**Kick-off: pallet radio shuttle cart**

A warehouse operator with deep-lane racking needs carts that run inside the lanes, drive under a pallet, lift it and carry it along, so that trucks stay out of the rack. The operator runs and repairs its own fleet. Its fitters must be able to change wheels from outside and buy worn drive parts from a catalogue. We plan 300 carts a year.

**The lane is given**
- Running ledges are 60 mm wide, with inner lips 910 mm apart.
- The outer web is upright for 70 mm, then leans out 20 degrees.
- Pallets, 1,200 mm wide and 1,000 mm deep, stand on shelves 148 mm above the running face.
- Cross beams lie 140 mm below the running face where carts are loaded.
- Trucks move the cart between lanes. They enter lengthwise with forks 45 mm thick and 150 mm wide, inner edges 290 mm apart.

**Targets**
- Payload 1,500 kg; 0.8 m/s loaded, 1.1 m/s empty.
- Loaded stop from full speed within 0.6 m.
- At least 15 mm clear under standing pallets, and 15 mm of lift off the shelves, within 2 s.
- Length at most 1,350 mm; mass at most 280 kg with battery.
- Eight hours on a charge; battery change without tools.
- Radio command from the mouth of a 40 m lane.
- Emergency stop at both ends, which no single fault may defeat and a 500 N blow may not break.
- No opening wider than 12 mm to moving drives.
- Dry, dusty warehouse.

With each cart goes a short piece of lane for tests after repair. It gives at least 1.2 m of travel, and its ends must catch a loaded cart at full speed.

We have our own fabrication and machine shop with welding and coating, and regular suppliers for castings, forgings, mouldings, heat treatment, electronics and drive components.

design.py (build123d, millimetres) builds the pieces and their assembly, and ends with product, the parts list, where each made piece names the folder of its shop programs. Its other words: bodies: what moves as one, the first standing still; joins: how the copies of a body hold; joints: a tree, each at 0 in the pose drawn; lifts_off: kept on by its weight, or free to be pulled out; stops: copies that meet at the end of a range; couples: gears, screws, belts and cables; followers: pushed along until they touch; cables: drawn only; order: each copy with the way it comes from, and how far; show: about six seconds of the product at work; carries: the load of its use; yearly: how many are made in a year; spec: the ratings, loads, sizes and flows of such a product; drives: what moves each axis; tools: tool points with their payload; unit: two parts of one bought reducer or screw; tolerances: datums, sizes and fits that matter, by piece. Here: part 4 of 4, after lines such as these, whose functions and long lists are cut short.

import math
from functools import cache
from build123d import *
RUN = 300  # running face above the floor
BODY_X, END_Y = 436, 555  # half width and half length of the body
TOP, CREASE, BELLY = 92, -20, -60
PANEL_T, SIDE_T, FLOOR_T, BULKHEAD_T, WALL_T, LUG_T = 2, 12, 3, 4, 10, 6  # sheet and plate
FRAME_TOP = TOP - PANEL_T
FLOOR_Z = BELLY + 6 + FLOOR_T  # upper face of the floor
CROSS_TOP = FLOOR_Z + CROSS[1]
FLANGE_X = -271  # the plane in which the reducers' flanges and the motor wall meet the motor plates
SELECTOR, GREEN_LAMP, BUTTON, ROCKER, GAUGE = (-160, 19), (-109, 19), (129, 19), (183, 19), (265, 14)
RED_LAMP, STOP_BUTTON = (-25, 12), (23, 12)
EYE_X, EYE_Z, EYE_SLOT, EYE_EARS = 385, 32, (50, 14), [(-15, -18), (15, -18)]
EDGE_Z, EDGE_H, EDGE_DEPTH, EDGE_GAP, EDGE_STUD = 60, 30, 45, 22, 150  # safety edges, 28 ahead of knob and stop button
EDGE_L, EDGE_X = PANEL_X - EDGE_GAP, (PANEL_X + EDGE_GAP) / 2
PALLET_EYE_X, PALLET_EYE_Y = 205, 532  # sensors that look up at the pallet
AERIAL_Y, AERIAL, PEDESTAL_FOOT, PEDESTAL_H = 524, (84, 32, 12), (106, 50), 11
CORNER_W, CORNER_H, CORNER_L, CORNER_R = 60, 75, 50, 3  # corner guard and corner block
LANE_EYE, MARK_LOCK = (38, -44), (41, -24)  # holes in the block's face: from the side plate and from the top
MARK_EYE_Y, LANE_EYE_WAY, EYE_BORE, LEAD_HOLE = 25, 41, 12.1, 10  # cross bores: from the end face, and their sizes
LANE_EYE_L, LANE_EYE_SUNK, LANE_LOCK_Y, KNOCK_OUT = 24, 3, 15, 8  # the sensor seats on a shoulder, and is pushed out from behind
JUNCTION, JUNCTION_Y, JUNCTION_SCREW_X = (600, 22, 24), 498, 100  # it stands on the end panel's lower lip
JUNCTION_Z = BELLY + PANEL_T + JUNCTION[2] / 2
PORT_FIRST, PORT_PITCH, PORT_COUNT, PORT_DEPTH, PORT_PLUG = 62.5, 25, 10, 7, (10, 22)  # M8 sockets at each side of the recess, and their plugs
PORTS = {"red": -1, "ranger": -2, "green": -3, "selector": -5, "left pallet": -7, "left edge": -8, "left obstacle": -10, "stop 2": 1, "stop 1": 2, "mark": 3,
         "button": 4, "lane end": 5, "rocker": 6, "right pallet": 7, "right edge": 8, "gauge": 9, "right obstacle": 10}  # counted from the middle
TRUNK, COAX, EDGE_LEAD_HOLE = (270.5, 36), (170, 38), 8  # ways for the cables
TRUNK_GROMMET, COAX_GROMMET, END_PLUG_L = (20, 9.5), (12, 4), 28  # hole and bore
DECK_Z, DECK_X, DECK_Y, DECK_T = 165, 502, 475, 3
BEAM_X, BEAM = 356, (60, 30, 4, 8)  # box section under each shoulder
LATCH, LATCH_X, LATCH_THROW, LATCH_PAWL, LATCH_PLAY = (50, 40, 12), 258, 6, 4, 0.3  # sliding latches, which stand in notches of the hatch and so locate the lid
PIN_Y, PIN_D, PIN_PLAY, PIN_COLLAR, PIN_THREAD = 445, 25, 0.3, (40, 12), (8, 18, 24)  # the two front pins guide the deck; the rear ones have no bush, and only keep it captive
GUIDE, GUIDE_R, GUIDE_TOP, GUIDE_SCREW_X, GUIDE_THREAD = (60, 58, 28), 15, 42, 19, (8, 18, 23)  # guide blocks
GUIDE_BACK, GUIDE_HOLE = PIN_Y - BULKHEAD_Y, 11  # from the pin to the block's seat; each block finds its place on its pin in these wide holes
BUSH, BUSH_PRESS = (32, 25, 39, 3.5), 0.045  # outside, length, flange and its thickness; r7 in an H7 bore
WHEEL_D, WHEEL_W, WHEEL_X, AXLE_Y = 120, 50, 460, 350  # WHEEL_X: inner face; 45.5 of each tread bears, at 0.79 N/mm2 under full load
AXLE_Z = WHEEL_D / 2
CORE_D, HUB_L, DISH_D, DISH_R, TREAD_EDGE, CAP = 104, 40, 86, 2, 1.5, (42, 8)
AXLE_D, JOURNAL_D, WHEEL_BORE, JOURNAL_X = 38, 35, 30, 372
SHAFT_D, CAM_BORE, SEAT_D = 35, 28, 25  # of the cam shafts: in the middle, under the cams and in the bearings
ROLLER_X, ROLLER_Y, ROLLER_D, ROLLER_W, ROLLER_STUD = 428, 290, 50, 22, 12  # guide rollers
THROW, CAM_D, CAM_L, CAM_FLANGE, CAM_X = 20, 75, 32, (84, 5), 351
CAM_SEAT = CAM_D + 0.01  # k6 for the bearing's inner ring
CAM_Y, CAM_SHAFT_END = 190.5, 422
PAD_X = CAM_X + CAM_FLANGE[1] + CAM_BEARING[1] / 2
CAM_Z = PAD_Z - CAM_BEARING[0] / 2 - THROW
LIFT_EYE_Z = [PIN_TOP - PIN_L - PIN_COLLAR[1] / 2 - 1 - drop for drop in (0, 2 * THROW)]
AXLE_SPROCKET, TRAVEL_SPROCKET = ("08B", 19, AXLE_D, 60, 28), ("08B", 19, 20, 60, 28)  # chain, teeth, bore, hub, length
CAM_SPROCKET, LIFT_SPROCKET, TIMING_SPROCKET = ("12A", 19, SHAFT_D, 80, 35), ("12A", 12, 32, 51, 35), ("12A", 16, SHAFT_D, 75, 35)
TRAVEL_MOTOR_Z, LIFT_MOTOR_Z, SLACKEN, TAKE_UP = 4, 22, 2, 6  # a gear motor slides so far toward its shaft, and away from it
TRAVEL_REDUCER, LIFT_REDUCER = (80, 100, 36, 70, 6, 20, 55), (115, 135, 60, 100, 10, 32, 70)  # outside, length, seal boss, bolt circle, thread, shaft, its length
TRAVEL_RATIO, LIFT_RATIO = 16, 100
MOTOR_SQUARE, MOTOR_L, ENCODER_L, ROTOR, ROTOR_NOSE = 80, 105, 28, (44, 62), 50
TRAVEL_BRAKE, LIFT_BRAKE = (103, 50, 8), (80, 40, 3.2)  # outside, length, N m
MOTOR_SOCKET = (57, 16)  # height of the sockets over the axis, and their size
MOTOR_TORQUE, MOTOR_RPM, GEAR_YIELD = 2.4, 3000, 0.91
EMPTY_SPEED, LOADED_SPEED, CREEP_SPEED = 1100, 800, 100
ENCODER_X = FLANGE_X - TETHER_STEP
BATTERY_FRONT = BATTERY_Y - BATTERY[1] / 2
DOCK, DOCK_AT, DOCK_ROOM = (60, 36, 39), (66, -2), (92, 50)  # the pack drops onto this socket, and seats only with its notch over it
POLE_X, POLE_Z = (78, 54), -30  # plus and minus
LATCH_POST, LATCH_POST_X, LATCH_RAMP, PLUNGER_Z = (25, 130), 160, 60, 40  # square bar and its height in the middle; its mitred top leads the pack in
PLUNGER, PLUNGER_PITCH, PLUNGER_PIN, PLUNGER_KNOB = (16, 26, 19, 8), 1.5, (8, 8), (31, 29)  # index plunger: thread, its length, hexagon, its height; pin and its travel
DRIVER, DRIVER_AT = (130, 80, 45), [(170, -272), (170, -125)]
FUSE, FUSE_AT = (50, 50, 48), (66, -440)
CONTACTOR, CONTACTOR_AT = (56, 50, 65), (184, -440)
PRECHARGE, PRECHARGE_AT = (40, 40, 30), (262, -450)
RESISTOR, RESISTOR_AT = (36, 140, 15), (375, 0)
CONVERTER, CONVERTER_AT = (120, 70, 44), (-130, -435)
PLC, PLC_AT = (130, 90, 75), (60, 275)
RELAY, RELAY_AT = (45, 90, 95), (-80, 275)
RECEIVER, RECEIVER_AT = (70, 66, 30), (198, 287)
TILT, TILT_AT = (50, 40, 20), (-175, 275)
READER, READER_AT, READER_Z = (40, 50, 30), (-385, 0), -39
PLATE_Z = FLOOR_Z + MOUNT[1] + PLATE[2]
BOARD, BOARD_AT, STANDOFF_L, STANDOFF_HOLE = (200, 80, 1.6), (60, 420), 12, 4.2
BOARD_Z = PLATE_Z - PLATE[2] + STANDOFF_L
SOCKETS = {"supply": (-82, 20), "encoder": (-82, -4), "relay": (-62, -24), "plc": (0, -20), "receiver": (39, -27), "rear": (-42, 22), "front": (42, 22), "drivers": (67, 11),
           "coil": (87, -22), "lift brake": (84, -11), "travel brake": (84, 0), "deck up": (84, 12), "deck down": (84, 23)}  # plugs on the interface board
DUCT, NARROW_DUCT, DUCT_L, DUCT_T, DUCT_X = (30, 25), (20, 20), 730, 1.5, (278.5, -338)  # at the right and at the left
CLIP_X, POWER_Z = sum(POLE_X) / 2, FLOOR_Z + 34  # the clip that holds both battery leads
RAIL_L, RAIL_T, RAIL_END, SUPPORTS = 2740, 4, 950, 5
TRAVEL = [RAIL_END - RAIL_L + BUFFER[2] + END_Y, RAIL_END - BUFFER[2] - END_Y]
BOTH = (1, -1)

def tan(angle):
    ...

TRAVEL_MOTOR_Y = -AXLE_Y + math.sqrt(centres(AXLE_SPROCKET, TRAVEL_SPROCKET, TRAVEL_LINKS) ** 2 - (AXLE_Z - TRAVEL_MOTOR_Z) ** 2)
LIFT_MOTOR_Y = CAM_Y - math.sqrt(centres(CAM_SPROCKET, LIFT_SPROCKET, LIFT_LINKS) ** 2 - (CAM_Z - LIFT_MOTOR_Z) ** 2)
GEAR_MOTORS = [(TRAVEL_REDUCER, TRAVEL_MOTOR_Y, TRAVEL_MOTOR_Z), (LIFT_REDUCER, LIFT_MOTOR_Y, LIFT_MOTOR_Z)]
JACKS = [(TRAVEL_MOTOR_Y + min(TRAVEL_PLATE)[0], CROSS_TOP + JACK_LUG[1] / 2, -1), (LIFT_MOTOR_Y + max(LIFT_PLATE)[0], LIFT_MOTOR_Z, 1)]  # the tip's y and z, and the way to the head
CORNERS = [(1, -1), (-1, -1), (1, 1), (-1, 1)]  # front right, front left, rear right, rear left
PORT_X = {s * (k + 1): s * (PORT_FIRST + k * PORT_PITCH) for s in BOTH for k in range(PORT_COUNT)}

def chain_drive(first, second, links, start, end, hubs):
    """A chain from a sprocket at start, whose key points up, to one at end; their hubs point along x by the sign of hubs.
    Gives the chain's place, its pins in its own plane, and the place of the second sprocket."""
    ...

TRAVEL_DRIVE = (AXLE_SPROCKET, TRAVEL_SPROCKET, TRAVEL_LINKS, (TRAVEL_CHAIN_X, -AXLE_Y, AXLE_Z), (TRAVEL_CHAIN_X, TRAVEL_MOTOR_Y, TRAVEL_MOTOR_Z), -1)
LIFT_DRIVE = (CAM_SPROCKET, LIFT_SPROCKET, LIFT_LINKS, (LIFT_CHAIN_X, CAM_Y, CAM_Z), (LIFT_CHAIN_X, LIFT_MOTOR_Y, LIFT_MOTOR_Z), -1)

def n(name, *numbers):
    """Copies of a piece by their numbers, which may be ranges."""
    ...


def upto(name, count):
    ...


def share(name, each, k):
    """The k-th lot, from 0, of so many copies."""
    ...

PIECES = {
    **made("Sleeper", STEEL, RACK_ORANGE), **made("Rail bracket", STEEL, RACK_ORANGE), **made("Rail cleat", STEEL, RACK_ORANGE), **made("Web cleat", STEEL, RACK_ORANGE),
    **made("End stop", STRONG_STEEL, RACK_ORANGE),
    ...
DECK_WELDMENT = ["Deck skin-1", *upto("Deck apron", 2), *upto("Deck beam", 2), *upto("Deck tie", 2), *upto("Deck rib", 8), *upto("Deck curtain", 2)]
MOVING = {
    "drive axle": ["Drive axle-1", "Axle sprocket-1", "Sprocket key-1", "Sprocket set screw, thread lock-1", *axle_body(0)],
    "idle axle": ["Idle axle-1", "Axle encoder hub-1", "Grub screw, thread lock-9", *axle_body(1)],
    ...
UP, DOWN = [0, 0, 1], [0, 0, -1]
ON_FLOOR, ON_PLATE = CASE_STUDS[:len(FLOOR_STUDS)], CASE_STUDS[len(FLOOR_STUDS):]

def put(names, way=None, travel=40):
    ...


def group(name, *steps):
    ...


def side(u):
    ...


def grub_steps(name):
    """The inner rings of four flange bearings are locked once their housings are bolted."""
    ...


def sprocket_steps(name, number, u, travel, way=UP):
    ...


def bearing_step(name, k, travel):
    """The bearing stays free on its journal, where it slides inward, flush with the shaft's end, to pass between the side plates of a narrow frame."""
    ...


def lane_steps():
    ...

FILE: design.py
def axle_steps(k, name, fitted):
    return [group(name.lower(), put(f"{name}-1"), *fitted, *[bearing_step("Axle bearing", c, 130) for c in (2 * k + 1, 2 * k + 2)]), put(f"@{name.lower()}", UP, 100)]


def cam_shaft_steps(k, name, fitted):
    steps = [put(f"{name}-1"), put(f"Sprocket key-{k + 2}", UP), *sprocket_steps(f"Timing sprocket-{k + 1}", k + 2, 1, 130), *fitted]
    for c in (2 * k + 1, 2 * k + 2):
        u = CORNERS[c - 1][0]
        steps += [put(f"Cam key-{c}", UP),
                  group(f"cam {c}", put(f"Cam-{c}"), put([f"Cam bearing inner ring-{c}", f"Cam bearing outer ring-{c}"], side(u)), put(f"Cam circlip-{c}", side(u), 15)),
                  put(f"@cam {c}", side(u), 80), put(f"Shaft circlip-{c}", side(u), 50), bearing_step("Shaft bearing", c, 50)]
    return [group(name.lower(), *steps), put(f"@{name.lower()}", UP, 150)]


def gear_motor_steps(axis, key, screws, washers, clamps, set_screw_number, drive, reach):
    """The clamping screws are only entered, so that the gear motor can still slide."""
    parts = [f"{axis} {part}-1" for part in ("reducer", "reducer output", "motor stator", "motor rotor", "motor brake", "motor encoder")]
    way = list(Plane(chain_drive(*drive)[2]).x_dir)
    return [{"put": parts, "path": [[reach + WALL_T + 5, 0, 0], [0, 0, 180]]}, {"put": [f"{axis} motor plate-1"], "path": [[-reach - 5, 0, 0], [0, 0, 180]]},
            put(washers, side(-1), 20), put(screws, side(-1)), put([f"Washer M10-{k + 4}" for k in clamps], side(1), 15), put(n("Clamping screw", clamps), side(1), 28),
            put(key, way, 15), *sprocket_steps(f"{axis} sprocket-1", set_screw_number, -1, 45, way)]


def tension_steps():
    """With the chains on, each jack screw pushes its gear motor until the chain is taut. Only then are the clamping screws tightened, from the side away from the chains, and the shoe is set."""
    steps = [step for k, (_, _, way) in enumerate(JACKS, 1) for step in (group(f"jack {k}", put(f"Jack screw-{k}"), put(f"Jack nut-{k}", (0, -way, 0), 30)),
                                                                         {"put": [f"@jack {k}"], "path": [[0, 25 * way, 0], [35, 0, 0], [0, 0, 150]]})]
    return [*steps, put(n("Washer M6", 5, 6), side(1), 20), put(upto("Tensioner screw", 2), side(1))]


def end_steps(k):
    """What is fitted to the frame at one end; k is 0 at the front."""
    out, right = (0, 2 * k - 1, 0), 1 - 2 * k
    return [group(f"corner block {k + 1}", put(f"Corner block-{k + 1}"), put(f"Lane end sensor-{k + 1}", out), put(f"Rail mark sensor-{k + 1}", side(right), 60),
                  put(f"Sensor set screw-{2 * k + 1}", out, 30), put(f"Sensor set screw-{2 * k + 2}", side(right), 30)),
            put(f"@corner block {k + 1}", side(right)), put(f"Corner guard-{k + 1}", side(-right)),
            put(share("Corner screw", 2, 2 * k), side(-right)), put(share("Corner screw", 2, 2 * k + 1), side(right)), put([f"Grommet-{k + 1}", f"Trunk grommet-{k + 1}"], out, 15)]


def deck_steps():
    """The deck is lowered with its pins and their blocks. While it still hangs from the hoist the blocks' screws are entered, and once it lies on the cams they are tightened."""
    steps = [put("Deck skin-1"), put(upto("Deck beam", 2), DOWN, 100), put(upto("Deck rib", 8), DOWN, 100), put(upto("Deck curtain", 2), DOWN, 100),
             put(upto("Deck tie", 2), DOWN, 100), put("Deck apron-1", (0, -1, 0)), put("Deck apron-2", (0, 1, 0)),
             put(upto("Wear pad", 4), DOWN), put(upto("Wear pad screw, thread lock", 8), DOWN), put(upto("Grip mat", 2), UP)]
    for c in range(1, 5):
        steps += [group(f"guide {c}", put(f"Guide block-{c}"), *([put(f"Guide bush-{c}", UP)] if c <= 2 else []), put(f"Guide pin-{c}", DOWN, 160)), put(f"@guide {c}", DOWN, 60)]
    return [group("deck", *steps, put(upto("Guide pin screw, thread lock", 4), UP)), put("@deck", UP, 200),
            *[put(share(name, 4, k), (0, 2 * k - 1, 0)) for k in range(2) for name in ("Washer M8", "Guide block screw")]]


def panel_steps(k):
    """An end panel is fitted out and wired on the bench. Held 150 off, it takes the trunk's plug, the aerial's lead and both leads of the corner block; then it is slid home."""
    out, inward, c = (0, 2 * k - 1, 0), (0, 1 - 2 * k, 0), k + 1
    steps = [put(f"End panel-{c}"), put(share("Panel stud", 10, k), inward, 15), put(f"Button recess-{c}", inward, 20), put(f"Charge gauge-{c}", inward, 20),
             *[put([f"Obstacle sensor-{e}", f"Obstacle sensor lens-{e}"], inward, 20) for e in (2 * k + 1, 2 * k + 2)],
             put([f"Distance sensor-{c}", f"Distance sensor red lens-{c}", f"Distance sensor clear lens-{c}"], inward, 20), put(share("Stud nut", 10, k), inward, 15),
             put(share("Safety edge", 2, k), out, 20), put(share("Safety edge nut", 4, k), inward, 15), put(f"Rocker switch-{c}", out)]
    for name, front, contacts in (("Red lamp", "lens", False), ("Green lamp", "lens", False), ("Stop button", "head", True), ("Selector", "knob", True), ("Reset button", "cap", True)):
        steps += [put([f"{name} body-{c}", f"{name} {front}-{c}"], out, 70), put(f"{name} nut-{c}", inward, 45), *([put(f"{name} contacts-{c}", inward, 20)] if contacts else [])]
    steps += [put(f"Junction strip-{c}", inward), put(share("Junction screw", 2, k), DOWN), put(share("Port plug", len(PORTS), k), UP, 12), put(f"End plug-{c}", side(2 * k - 1), 15)]
    steps += [put(share("Pallet sensor", 2, k), UP, 50), put(share("Pallet sensor nut", 2, k), DOWN, 42), put(f"Aerial pedestal-{c}", UP), put(f"Aerial-{c}", UP), put(f"Aerial nut-{c}", DOWN, 12)]
    return [group(f"end panel {c}", *steps), put(f"@end panel {c}", out, 100), put(share("Panel face screw", 2, k), out), put(share("Panel top screw", 4, k), UP)]


def cart_steps():
    steps = [group("frame", put("Floor-1"), put([*ON_FLOOR, *upto("Mount stud", 4)], DOWN, 20), put(upto("Fork guide", 2), DOWN), put(upto("Cross member", 2), UP), put("Motor wall-1", UP),
                   put(upto("Jack lug", 2), side(-1)), put(["Battery tray-1", "Latch post-1", "Tensioner lug-1", "Sensor post-1"], UP),
                   put("Side plate-1", side(1)), put("Side plate-2", side(-1)), put(upto("Bulkhead", 2), UP, 150),
                   put(share("Panel post", 2, 0), (0, -1, 0)), put(share("Panel post", 2, 1), (0, 1, 0)), put(upto("Fork pad", 4), DOWN)), put("@frame")]
    for k, (u, _) in enumerate(CORNERS, 1):
        steps += [group(f"roller {k}", put(f"Roller block-{k}"), put([f"Guide roller stud-{k}", f"Guide roller-{k}"], DOWN)), put(f"@roller {k}", side(-u), 60)]
    steps += [put(share("Roller block screw", 4, k), side(-u)) for k, u in enumerate(BOTH)]
    steps += [put(upto("Lift sensor", 2), side(-1), 50), put(n("Lift sensor nut", 3, 4), side(1), 20), put(upto("Lift sensor nut", 2), side(-1)), *end_steps(0), *end_steps(1), put("Tensioner shoe-1", UP)]
    steps += gear_motor_steps("Travel", "Travel reducer key-1", upto("Travel reducer screw, thread lock", 4), upto("Washer M6", 4), range(1, 4), 6, TRAVEL_DRIVE, TRAVEL_REDUCER[6])
    steps += gear_motor_steps("Lift", "Sprocket key-4", upto("Lift reducer screw, thread lock", 4), upto("Washer M10", 4), range(4, 8), 5, LIFT_DRIVE, LIFT_REDUCER[6])
    steps += [put("Cable duct-1", UP, 150), {"put": ["Narrow cable duct-1"], "path": [[-15, 0, 0], [0, 0, 150]]}, put("Cable clip-1", UP), put(upto("Duct screw", 5), UP), put(upto("Rubber mount", 4), UP),
              group("control plate", put("Control plate-1"), put(upto("Board standoff", 6) + ON_PLATE, DOWN, 20), put("Interface board-1", UP), put(upto("Board screw", 6), UP),
                    put(["PLC-1", "Safety relay-1", "Radio receiver-1", "Tilt sensor-1"], UP), put([stud.replace("stud", "nut") for stud in ON_PLATE], UP)),
              put("@control plate", UP, 150), put(upto("Control plate screw, thread lock", 4), UP)]
    steps += cam_shaft_steps(0, "Front cam shaft", []) + cam_shaft_steps(1, "Rear cam shaft", [put("Lift key-1", UP), *sprocket_steps("Cam shaft sprocket-1", 4, -1, 130)])
    steps += axle_steps(0, "Drive axle", [put("Sprocket key-1", UP), *sprocket_steps("Axle sprocket-1", 1, -1, 210)])
    steps += axle_steps(1, "Idle axle", [put(["Axle encoder-1", "Axle encoder hub-1"], side(-1), 240)])
    for k, u in enumerate(BOTH):
        steps += [put(share("Bearing bolt", 8, k), side(u), 50), {"put": share("Bearing nut", 8, k), "path": [[-17 * u, 0, 0], [0, 0, 100]]}]
    steps += [*grub_steps("Axle grub screw, thread lock"), *grub_steps("Grub screw, thread lock"), put("Encoder screw, thread lock-1", side(-1), 20), put("Grub screw, thread lock-9", UP, 30)]
    for k, u in enumerate(BOTH):
        steps += [put(share("Slot cover", 2, k), side(u), 70), put(share("Slot cover screw, thread lock", 4, k), side(u), 20)]
    steps += [put(upto("Wheel key", 4), UP)]
    for k, (u, _) in enumerate(CORNERS, 1):
        steps += [group(f"wheel {k}", put(f"Wheel core-{k}"), put(f"Wheel tread-{k}", side(u), 60)), put(f"@wheel {k}", side(u), 50),
                  put(f"Wheel cap-{k}", side(u)), put(f"Wheel screw, thread lock-{k}", side(u))]
    steps += [{"put": [f"{name} chain-1"], "in_place": "wound"} for name in ("Travel", "Lift", "Timing")]  # each is laid open and closed by its connecting link
    steps += [*tension_steps(), put([*upto("Servo driver", 2), "Main fuse-1", "Main contactor-1", "Precharge module-1", "Braking resistor-1", "Converter-1", "Bar code reader-1"], UP, 150),
              put(["Battery socket-1", *upto("Battery socket pole", 2)], UP, 150),
              put([stud.replace("stud", "nut") for stud in ON_FLOOR], UP), put(["Battery latch body-1", "Battery latch pin-1"], (0, -1, 0), 36), *deck_steps(), *panel_steps(0), *panel_steps(1)]
    return [*steps, {**put("Battery-1", UP, 220), "aside": {"Battery latch pin-1": [0, -PLUNGER_PIN[1], 0]}}, put("Battery lid-1", UP),
            *[{"put": [f"Lid latch-{k}"], "path": [[-u * LATCH_THROW, 0, 0], [0, 0, 20]]} for k, u in enumerate(BOTH, 1)]]


def copies_in(steps):
    return [copy for step in steps for copy in (copies_in(step["steps"]) if "group" in step else step["put"]) if copy[0] != "@"]


CART = cart_steps()
CHASSIS = [copy for copy in copies_in(CART) if not any(copy in body for body in MOVING.values())]

# MAG fillet or flare welds, stitched on the long seams; the panels' studs are stud-welded.
WELDS = [*[(f"Sleeper-{k + 1}", copy) for k in range(SUPPORTS) for copy in share("Rail bracket", 2, k) + share("Rail cleat", 2, k)],
         *[(f"Rail bracket-{k}", f"{name} cleat-{k}") for k in range(1, 2 * SUPPORTS + 1) for name in ("Rail", "Web")],
         *[("Motor wall-1", lug) for lug in upto("Jack lug", 2)], ("Cross member-1", "Jack lug-1"),
         *[("Floor-1", copy) for copy in [*upto("Side plate", 2), *upto("Bulkhead", 2), *upto("Cross member", 2), *upto("Fork guide", 2), "Motor wall-1", "Battery tray-1", "Latch post-1", "Tensioner lug-1", "Sensor post-1"]],
         *[(plate, copy) for plate in upto("Side plate", 2) for copy in upto("Bulkhead", 2) + upto("Cross member", 2)], *[("Motor wall-1", copy) for copy in upto("Cross member", 2)],
         *[(f"Bulkhead-{k + 1}", post) for k in range(2) for post in share("Panel post", 2, k)],
         *[("Deck skin-1", copy) for copy in DECK_WELDMENT[1:]], *[(beam, copy) for beam in upto("Deck beam", 2) for copy in upto("Deck apron", 2) + upto("Deck tie", 2)],
         *[(f"{name}-{k + 1}", rib) for name in ("Deck beam", "Deck curtain") for k in range(2) for rib in share("Deck rib", 4, k)],
         *[(curtain, apron) for curtain in upto("Deck curtain", 2) for apron in upto("Deck apron", 2)]]
JOINS = [*[[a, b, "weld"] for a, b in WELDS],
         *[[f"Wheel tread-{k}", f"Wheel core-{k}", "overmould"] for k in range(1, 5)],
         *[[f"Guide bush-{k}", f"Guide block-{k}", "press"] for k in (1, 2)], *[[f"Cam bearing inner ring-{k}", f"Cam-{k}", "press"] for k in range(1, 5)],
         *[[f"Cam circlip-{k}", f"Cam-{k}", "snap"] for k in range(1, 5)],
         *[[clip, f"{name} cam shaft-1", "snap"] for k, name in enumerate(("Front", "Rear")) for clip in share("Shaft circlip", 2, k)],
         *[[stud, f"End panel-{k + 1}", "weld"] for k in range(2) for stud in share("Panel stud", 10, k)], *[[copy, "Control plate-1", "press"] for copy in upto("Board standoff", 6) + ON_PLATE],
         *[[copy, "Floor-1", "press"] for copy in ON_FLOOR + upto("Mount stud", 4)], *[[copy, "Battery lid-1", "snap"] for copy in upto("Lid latch", 2)],
         *[[f"Rocker switch-{k}", f"End panel-{k}", "snap"] for k in (1, 2)], *[[f"{name}-{k}", f"Bulkhead-{k}", "snap"] for name in ("Grommet", "Trunk grommet") for k in (1, 2)],
         *[[mat, "Deck skin-1", "glue"] for mat in upto("Grip mat", 2)], *[[pad, "Floor-1", "glue"] for pad in upto("Fork pad", 4)],
         ["Battery-1", "Battery tray-1", "rests"], ["Battery lid-1", "Deck skin-1", "rests"]]


def hinge(name, moves, x, y, z, on="chassis", axis=(1, 0, 0), **more):
    return {"name": name, "type": "hinge", "on": on, "moves": moves, "at": [x, y, z + RUN], "axis": list(axis), **more}


# ---- Cables

def cable(d, finish, *points, turn=0):
    """A cable on the chassis through these corners, each rounded to a little over three diameters; turn: 180 for the same cable at the other end."""
    points = [(Vector(p) + Vector(0, 0, RUN)).rotate(Axis.Z, turn) for p in points]
    ways = [(b - a).normalized() for a, b in zip(points, points[1:])]
    through = [(points[0], ways[0])]
    for corner, a, b in zip(points[1:], ways, ways[1:]):
        reach = 3.1 * d * tan(a.get_angle(b) / 2)
        through += [(corner - a * reach, a), (corner + b * reach, b)]
    through.append((points[-1], ways[-1]))
    through = [item for item, after in zip(through, through[1:] + [None]) if not after or (after[0] - item[0]).length > 0.3 or item is through[0]]
    return {"d": d, "finish": finish, "through": [["chassis", [round(v, 2) for v in p], [round(v, 4) for v in way]] for p, way in through]}


SIGNAL, POWER, FEEDBACK, CONTROL = "grey rubber", "#e8701a rubber", "#3f9a4a rubber", "black rubber"
PLUS, MINUS, BUS, SAFE = "red rubber", "black rubber", "#7a4aa0 rubber", "#e0c020 rubber"
PORT_Y, PORT_Z = -JUNCTION_Y, JUNCTION_Z + JUNCTION[2] / 2 + PORT_PLUG[1]


def end_cables(turn):
    """From each device of one end to its plug on the junction strip. The corner block's leads run far across, so that the panel can be drawn 150 off."""
    def port(name, high):
        return [(PORT_X[PORTS[name]], PORT_Y, z) for z in (high, PORT_Z)]

    def from_back(name, spot, deep):
        return [(spot[0], deep - END_Y, spot[1]), (spot[0], PORT_Y, spot[1]), *port(name, PORT_Z + 6)]

    def pairs(ways, apart):
        return [cable(2, colour, *[Vector(p) + Vector(apart) * s for p in way], turn=turn) for way in ways for colour, s in zip((PLUS, MINUS), BOTH)]

    (stop_x, stop_z), ranger_x = STOP_BUTTON, PORT_X[PORTS["ranger"]]
    wires = pairs([from_back("selector", SELECTOR, 47), from_back("green", GREEN_LAMP, 42), from_back("button", BUTTON, 47)], (1.5, 0, 0))
    three_wired = [from_back("rocker", ROCKER, 24), from_back("gauge", GAUGE, 26)]  # rocker: 24 V, up and down; gauge: 24 V, its signal and 0 V
    wires += pairs(three_wired, (2.4, 0, 0)) + [cable(2, SIGNAL, *way, turn=turn) for way in three_wired]
    wires += pairs([[(RED_LAMP[0] - 11, PORT_Y, RED_LAMP[1]), *port("red", RED_LAMP[1])], [(stop_x + 9.85, PORT_Y, stop_z), *port("stop 2", stop_z)],
                    [(stop_x - 5, PORT_Y, stop_z + 19), (stop_x - 5, PORT_Y, stop_z + 27), *port("stop 1", stop_z + 27)]], (0, 1.5, 0))
    wires.append(cable(4, SIGNAL, (-10, 22 - END_Y, EDGE_Z), (-10, -518, EDGE_Z), (ranger_x, -525, EDGE_Z), (ranger_x, -525, 25), *port("ranger", 8), turn=turn))
    ways = []
    for s, hand in zip(BOTH, ("right", "left")):
        ways += [[(s * EDGE_X, -END_Y, EDGE_Z), (s * EDGE_X, -538, EDGE_Z), (s * EDGE_X, -530, 32), *port(f"{hand} edge", 8)],
                 [(s * PALLET_EYE_X, -PALLET_EYE_Y, TOP - 42), (s * PALLET_EYE_X, -PALLET_EYE_Y, 35), *port(f"{hand} pallet", 8)],
                 [(s * (EYE_X - 27), -541, EYE_Z), (PORT_X[PORTS[f"{hand} obstacle"]], -541, EYE_Z), *port(f"{hand} obstacle", 8)]]
    mark, lane = (MARK_EYE_Y - END_Y, TOP + MARK_LOCK[1]), (LANE_EYE_WAY - END_Y, TOP + LANE_EYE[1])
    for name, start, high in (("mark", [(BODY_X + CORNER_W - 47, *mark), (400, *mark)], 59),
                              ("lane end", [(BODY_X + LANE_EYE[0], LANE_EYE_SUNK + LANE_EYE_L + 4 - END_Y, lane[1]), (BODY_X + LANE_EYE[0], *lane), (400, *lane)], 53)):
        ways.append([*start, (360, -503, high), (PORT_X[PORTS[name]], -503, high), *port(name, 8)])
    return wires + [cable(3, SIGNAL, *way, turn=turn) for way in ways]


def trunk_slack():
    """The trunk cable crosses the whole end box, from its plug to its grommet, and swings out with the panel."""
    plug, bend = -JUNCTION[0] / 2 - END_PLUG_L, -JUNCTION[0] / 2 - END_PLUG_L - 30
    return [(plug, PORT_Y, JUNCTION_Z), (bend, PORT_Y, JUNCTION_Z), (bend, -514, 47), (TRUNK[0] - 60, -514, 47), (TRUNK[0], -514, TRUNK[1])]


def coax_slack():
    """The aerial's lead lies in a loop behind the panel."""
    return [(0, -AERIAL_Y, FRAME_TOP - 9), (0, -AERIAL_Y, 68), (25, -497, 68), (COAX[0] + 60, -497, 68), (COAX[0] + 60, -497, COAX[1]), (COAX[0], -497, COAX[1])]


def at_rear(points):
    return [(-x, -y, z) for x, y, z in points]


def socket(name, high):
    """The end of a cable that comes down, from that height, into a plug on the interface board."""
    x, y = BOARD_AT[0] + SOCKETS[name][0], BOARD_AT[1] + SOCKETS[name][1]
    return [(x, y, high), (x, y, BOARD_Z + BOARD[2])]


def motor_cables(k, reducer, y, z):
    """Power and encoder leads to the driver beside the motor, and the brake's lead through the duct to the board."""
    rear, (x, middle), brake = FLANGE_X + reducer[1] + MOTOR_L, DRIVER_AT[k], (TRAVEL_BRAKE, LIFT_BRAKE)[k][1]
    top, high, name = FLOOR_Z + DRIVER[2], z + MOTOR_SOCKET[0], ("travel brake", "lift brake")[k]
    lane, level, drop = DUCT_X[0] + 9, CROSS_TOP + 8 + 5 * k, rear + brake + ENCODER_L + 11
    return [cable(8, POWER, (rear - 8, y - 20, high), (rear + 90, y - 20, high), (x - 52, middle - 15, high), (x - 52, middle - 15, top)),
            cable(5, FEEDBACK, (rear + brake + 22, y, high), (rear + 110, y, high), (x - 52, middle + 12, high), (x - 52, middle + 12, top)),
            cable(4, CONTROL, (rear + brake / 2 + 10, y + 20, high), (drop, y + 20, high), (drop, y + 20, 2), (lane, y + 20, 2), (lane, y + 70, level), (lane, 372 - 22 * k, level),
                  (lane, socket(name, 0)[0][1], 8 + 5 * k), *socket(name, 8 + 5 * k))]


def chassis_cables():
    power_z, lane, duct_z, floor_z = POWER_Z, DUCT_X[0], CROSS_TOP + 7.5, FLOOR_Z + 7
    (travel_x, travel_y), (_, lift_y), driver_top = *DRIVER_AT, FLOOR_Z + DRIVER[2]
    plate_z, coax_z, beside, left, plc_x = PLATE_Z + 40, PLATE_Z + 18, lane - DUCT[0] / 2 - 4, DUCT_X[1] - 5.5, PLC_AT[0] - PLC[0] / 2
    contactor_x, data_x = CONTACTOR_AT[0] + CONTACTOR[0] / 2, DOCK_AT[0] + 23
    return [
        *[cable(7, colour, *way) for colour, x, s in zip((PLUS, MINUS), POLE_X, BOTH) for way in (
            [(x, DOCK_AT[1] - DOCK[1] / 2, POLE_Z), (x, -95, POLE_Z), (x, -160, power_z), (x, FUSE_AT[1] + FUSE[1] / 2, power_z)],
            [(FUSE_AT[0] + FUSE[0] / 2, FUSE_AT[1] + 8 * s, power_z), (CONTACTOR_AT[0] - CONTACTOR[0] / 2, FUSE_AT[1] + 8 * s, power_z)],
            [(CONTACTOR_AT[0] - 8 * s, CONTACTOR_AT[1] + CONTACTOR[1] / 2, power_z), (CONTACTOR_AT[0] - 8 * s, travel_y - DRIVER[1] / 2, power_z)],
            [(CONTACTOR_AT[0] - 8 * s, travel_y + DRIVER[1] / 2, power_z), (CONTACTOR_AT[0] - 8 * s, lift_y - DRIVER[1] / 2, power_z)])],
        *[cable(d, colour, (contactor_x, PRECHARGE_AT[1] + y, z), (PRECHARGE_AT[0] - PRECHARGE[0] / 2, PRECHARGE_AT[1] + y, z))
          for d, colour, y, z in ((5, POWER, -4, -36), (4, CONTROL, 8, -30))],
        *[cable(4, colour, (travel_x + DRIVER[0] / 2, lift_y + 15 - 3 * s, floor_z), (RESISTOR_AT[0] + 3 * s, lift_y + 15 - 3 * s, floor_z), (RESISTOR_AT[0] + 3 * s, RESISTOR_AT[1] - RESISTOR[1] / 2, floor_z))
          for colour, s in zip((PLUS, MINUS), BOTH)],
        cable(5, POWER, (FUSE_AT[0] - FUSE[0] / 2, FUSE_AT[1], power_z - 8), (CONVERTER_AT[0] + CONVERTER[0] / 2, FUSE_AT[1], power_z - 8)),
        cable(6, "#2f5fb0 rubber", (CONVERTER_AT[0] - CONVERTER[0] / 2, CONVERTER_AT[1] + 15, floor_z), (DUCT_X[1] + 2, CONVERTER_AT[1] + 15, floor_z), (DUCT_X[1] + 2, -390, duct_z + 2),
              (DUCT_X[1] + 2, 408, duct_z + 2), (-290, 408, duct_z + 2), (-200, socket("supply", 0)[0][1], 20), *socket("supply", 20)),
        *[c for k, (reducer, y, z) in enumerate(GEAR_MOTORS) for c in motor_cables(k, reducer, y, z)],
        cable(5, BUS, (travel_x + 35, travel_y + DRIVER[1] / 2, power_z), (travel_x + 35, lift_y - DRIVER[1] / 2, power_z)),
        cable(5, BUS, (travel_x + 57, lift_y + 20, driver_top), (travel_x + 57, lift_y + 20, 14), (lane + 1.5, lift_y + 20, 14), (lane + 1.5, lift_y + 60, duct_z + 7), (lane + 1.5, 170, duct_z + 7),
              (lane + 1.5, 240, 14), (PLC_AT[0] + PLC[0] / 2, 240, 14)),
        cable(4, BUS, (data_x, DOCK_AT[1] - DOCK[1] / 2, floor_z), (data_x, -62, floor_z), (253, -62, floor_z), (253, 195, floor_z), (100, 195, -8), (100, PLC_AT[1] - PLC[1] / 2, -8)),
        cable(5, SAFE, (travel_x + 48, travel_y + DRIVER[1] / 2, power_z), (travel_x + 48, lift_y - DRIVER[1] / 2, power_z)),
        cable(5, SAFE, (travel_x + 57, lift_y + 32, driver_top), (travel_x + 57, lift_y + 32, 23), (lane + 9, lift_y + 32, 23), (lane + 9, 10, duct_z + 11), (lane + 9, 320, duct_z + 11),
              (lane + 9, 385, 21), (lane + 9, socket("drivers", 0)[0][1], 21), *socket("drivers", 21)),
        cable(5, CONTROL, (contactor_x, CONTACTOR_AT[1], -10), (lane + 1.5, CONTACTOR_AT[1], -10), (lane + 1.5, -395, duct_z + 0.5), (lane + 1.5, 366, duct_z + 0.5),
              (lane + 1.5, socket("coil", 0)[0][1], 5), *socket("coil", 5)),
        cable(9, SIGNAL, *trunk_slack(), (TRUNK[0], -450, TRUNK[1]), (TRUNK[0], -385, duct_z + 3), (TRUNK[0], 300, duct_z + 3), (TRUNK[0], 372, 31),
              (TRUNK[0], socket("front", 0)[0][1], 31), *socket("front", 31)),
        cable(9, SIGNAL, *at_rear(trunk_slack()), (-TRUNK[0], 425, TRUNK[1]), (-90, 425, TRUNK[1]), *socket("rear", TRUNK[1])),
        cable(3, CONTROL, *coax_slack(), (COAX[0], -440, COAX[1]), (beside, -400, 20), (beside, -370, duct_z - 3),
              (beside, 220, duct_z - 3), (beside, 270, coax_z), (RECEIVER_AT[0] + RECEIVER[0] / 2, 270, coax_z)),
        cable(3, CONTROL, *at_rear(coax_slack()), (-COAX[0], 462, COAX[1]), (60, 462, COAX[1]), (215, 400, COAX[1]), (215, 350, coax_z), (215, RECEIVER_AT[1] + RECEIVER[1] / 2, coax_z)),
        cable(4, SIGNAL, (READER_AT[0], READER_AT[1] + READER[1] / 2, -30), (READER_AT[0], 45, -30), (-370, 60, -2), (left, 78, -2), (left, 108, duct_z), (left, 366, duct_z), (left, 392, 2), (-290, 385, 2), (-30, 340, 2),
              (-30, 300, 2), (plc_x, 300, 2)),
        cable(4, BUS, (TILT_AT[0], TILT_AT[1] - TILT[1] / 2, -13), (TILT_AT[0], 222, -13), (-30, 222, -13), (-30, 260, -13), (plc_x, 260, -13)),
        cable(8, SIGNAL, (PLC_AT[0], PLC_AT[1] + PLC[1] / 2, plate_z + 4), *socket("plc", plate_z + 4)),
        cable(8, SAFE, (RELAY_AT[0], RELAY_AT[1] + RELAY[1] / 2, plate_z + 4), (RELAY_AT[0], socket("relay", 0)[0][1], plate_z + 4), *socket("relay", plate_z + 4)),
        cable(4, SIGNAL, (180, RECEIVER_AT[1] + RECEIVER[1] / 2, coax_z), (180, 345, coax_z), (socket("receiver", 0)[0][0], 370, plate_z), *socket("receiver", plate_z)),
        cable(5, FEEDBACK, (ENCODER_X - 15, AXLE_Y + 46, AXLE_Z + 18), (ENCODER_X - 15, 425, AXLE_Z + 18), (-150, 416, 60), *socket("encoder", 60)),
        *[cable(3, SIGNAL, (BEAM_X - PIN_COLLAR[0] / 2 - 48, PIN_Y, z), (276, PIN_Y + 6 * k, z), (250 + 15 * k, 448 + 7 * k, 14 - 6 * k), (200, socket(name, 0)[0][1], 14 - 6 * k), *socket(name, 14 - 6 * k))
          for k, (name, z) in enumerate(zip(("deck up", "deck down"), LIFT_EYE_Z))],
    ]


TRAVEL_FORCE = round(MOTOR_TORQUE * TRAVEL_RATIO * GEAR_YIELD * AXLE_SPROCKET[1] / TRAVEL_SPROCKET[1] / (WHEEL_D / 2000))
LIFT_GEARING = LIFT_RATIO * CAM_SPROCKET[1] / LIFT_SPROCKET[1]
LIFT_TORQUE = round(MOTOR_TORQUE * LIFT_GEARING * GEAR_YIELD)
SHOW_RUN, SHOW_RAMP = 1100, 0.6

product = {
    "name": "Pallet radio shuttle",
    "yearly": 300,
    "pieces": PIECES,
    "bodies": {"lane": copies_in(lane_steps()), "chassis": CHASSIS, **MOVING},
    "joins": JOINS,
    "joints": [
        {"name": "travel", "type": "slide", "on": "lane", "moves": "chassis", "at": [0, 0, RUN], "axis": [0, 1, 0], "range": TRAVEL, "lifts_off": True},
        hinge("drive axle", "drive axle", 0, -AXLE_Y, AXLE_Z),
        hinge("idle axle", "idle axle", 0, AXLE_Y, AXLE_Z),
        hinge("travel output", "travel output", FLANGE_X, TRAVEL_MOTOR_Y, TRAVEL_MOTOR_Z),
        hinge("travel rotor", "travel rotor", FLANGE_X + TRAVEL_REDUCER[1], TRAVEL_MOTOR_Y, TRAVEL_MOTOR_Z),
        hinge("lift", "rear cam shaft", 0, CAM_Y, CAM_Z, range=[0, 180]),
        hinge("front cam shaft", "front cam shaft", 0, -CAM_Y, CAM_Z),
        hinge("lift output", "lift output", FLANGE_X, LIFT_MOTOR_Y, LIFT_MOTOR_Z),
        hinge("lift rotor", "lift rotor", FLANGE_X + LIFT_REDUCER[1], LIFT_MOTOR_Y, LIFT_MOTOR_Z),
        {"name": "deck", "type": "slide", "on": "chassis", "moves": "deck", "at": [0, 0, RUN + GUIDE_TOP], "axis": [0, 0, 1], "range": [-2 * THROW, 0]},
        {"name": "battery latch", "type": "slide", "on": "chassis", "moves": "battery latch", "at": [LATCH_POST_X, BATTERY_FRONT, RUN + PLUNGER_Z], "axis": [0, -1, 0], "range": [0, PLUNGER_PIN[1]]},
        *[hinge(f"cam roller {k}", f"cam roller {k}", u * PAD_X, v * CAM_Y, CAM_Z + THROW, "front cam shaft" if v < 0 else "rear cam shaft") for k, (u, v) in enumerate(CORNERS, 1)],
        *[hinge(f"guide roller {k}", f"guide roller {k}", u * ROLLER_X, v * ROLLER_Y, -ROLLER_W, axis=UP) for k, (u, v) in enumerate(CORNERS, 1)],
    ],
    "stops": [{"joint": "travel", "at": TRAVEL[0], "between": ["Corner block-1", "Buffer-1"]}, {"joint": "travel", "at": TRAVEL[1], "between": ["Corner block-2", "Buffer-4"]}],
    "couples": [
        {"follows": "drive axle", "drive": "travel", "between": ["Wheel tread-1", "Rail-1"], "friction": True},
        {"follows": "idle axle", "drive": "travel", "between": ["Wheel tread-3", "Rail-1"], "friction": True},
        {"follows": "travel output", "drive": "drive axle", "between": ["Travel sprocket-1", "Axle sprocket-1"], "belt": "Travel chain-1", "ratio": AXLE_SPROCKET[1] / TRAVEL_SPROCKET[1]},
        {"follows": "travel rotor", "drive": "travel output", "ratio": TRAVEL_RATIO, "between": ["Travel motor rotor-1", "Travel reducer output-1"], "unit": True},
        {"follows": "front cam shaft", "drive": "lift", "between": ["Timing sprocket-1", "Timing sprocket-2"], "belt": "Timing chain-1", "ratio": 1},
        {"follows": "lift output", "drive": "lift", "between": ["Lift sprocket-1", "Cam shaft sprocket-1"], "belt": "Lift chain-1", "ratio": CAM_SPROCKET[1] / LIFT_SPROCKET[1]},
        {"follows": "lift rotor", "drive": "lift output", "ratio": LIFT_RATIO, "between": ["Lift motor rotor-1", "Lift reducer output-1"], "unit": True},
    ],
    "followers": [{"joint": "deck", "between": [f"Wear pad-{k}", f"Cam bearing outer ring-{k}"], "toward": -1} for k in range(1, 5)],
    "drives": [
        {"joint": "travel", "by": ["Travel motor stator-1", "Travel motor rotor-1"], "rated": TRAVEL_FORCE, "peak": 2 * TRAVEL_FORCE, "speed": EMPTY_SPEED, "brake": True},
        {"joint": "lift", "by": ["Lift motor stator-1", "Lift motor rotor-1"], "rated": LIFT_TORQUE, "peak": round(1.5 * LIFT_TORQUE), "speed": int(MOTOR_RPM * 6 / LIFT_GEARING), "brake": True},
    ],
    "tools": [{"on": "Deck skin-1", "at": [0, 0, RUN + DECK_Z], "payload_kg": 1500}],
    "carries": [{"on": upto("Grip mat", 2), "newtons": 14715}],
    # 48 V, 45 A at peak: battery, its socket, 63 A main fuse, contactor, travel driver and on to the lift driver, in red and black 10 mm2 cable.
    # Precharge: the module bridges the contactor's poles through 22 ohm; the PLC closes the contactor once the drivers report 90 % of the pack's voltage.
    # Braking: the drivers feed the pack; when it takes no charge, the lift driver's chopper puts their common link on the braking resistor.
    # 48 V, 3 A: branch fuse to the converter.  24 V, 5 A: converter, left duct, interface board, which feeds PLC, safety relay, receiver, the drivers' logic and both ends.
    # On and off: the front selector works the converter's remote input, through trunk, board and two more cores of the 24 V cable. The rear one tells the PLC from which end the lane is worked.
    # Motors: each has a power lead and an encoder lead to its own driver; CAN joins both drivers to the PLC through the right duct.
    # Charge: the pack's counter reports by CAN, through its socket, to the PLC, which works both gauges and calls the cart back when the charge is low.
    # Brakes: 24 V, 1 A for travel and 0.5 A for lift, from two switches on the interface board, which the safety relay feeds. Their clamps let them close at once.
    # Stop buttons, the safety edges of each end, both reset buttons, the handset's reset, the contactor's mirror contact and the axle encoder: board, safety relay.
    # The relay cuts the torque of both drivers (STO 1 and 2, yellow cable), and the supply of contactor, precharge and brakes. It arms only on a reset, with the contactor open.
    # While an edge stays pressed, a reset arms it only for lowering and for CREEP_SPEED away from that edge, which it watches by the axle encoder.
    # Lamps, selectors, rocker, gauge and the distance, obstacle, pallet, lane end and rail mark sensors: port plug, junction strip, end plug, trunk cable, board, PLC.
    # Axle encoder and both lift sensors: their own leads to the board, and on to the PLC.
    # Bar code reader and tilt sensor: 24 V and data in one lead each, to the PLC.  Aerials: coaxial leads to the receiver.
    # Cable ties, the ducts' lids and the plugs on the cases are not drawn
    "cables": [*chassis_cables(), *end_cables(0), *end_cables(180)],

    "tolerances": {
        "Cam": {"general": "ISO 2768-mK", "datums": [[THROW + 10, 10, 0], [0, 0, CAM_L / 2]],
                "features": [{"at": [-CAM_BORE / 2, 0, CAM_L / 2], "size": "H7"}, {"at": [THROW + CAM_SEAT / 2, 0, CAM_L / 2], "size": "js6", "ra": 0.8}]},
        "Wheel core": {"general": "ISO 2768-mK", "datums": [[0, WHEEL_BORE, 0], [0, 0, HUB_L / 2]], "features": [{"at": [-WHEEL_BORE / 2, 0, HUB_L / 2], "size": "H7"}]},
        "Guide block": {"general": "ISO 2768-mK", "datums": [[0, GUIDE_BACK, -GUIDE[2] / 2], [0, 0, -GUIDE[2] / 2]], "features": [{"at": [BUSH[0] / 2, 0, -GUIDE[2] / 2], "size": "H7"}]},
    },
    "order": [*lane_steps(), group("cart", *CART), put("@cart", UP, 300)],
    "show": [{"move": {"travel": -SHOW_RUN}, "seconds": round(SHOW_RUN / LOADED_SPEED + SHOW_RAMP, 1)}, {"move": {"lift": 180}, "seconds": 1.6},
             {"move": {"travel": 0}, "seconds": round(SHOW_RUN / EMPTY_SPEED + SHOW_RAMP, 1)}, {"move": {"lift": 0}, "seconds": 1.6}],
    # The mass is an estimate: 240 kg for the shuttle with its battery, and 115 kg for the piece of lane.
    "spec": {"grams": 355000, "volts": 48, "watts": 220, "run_hours": 8},
}
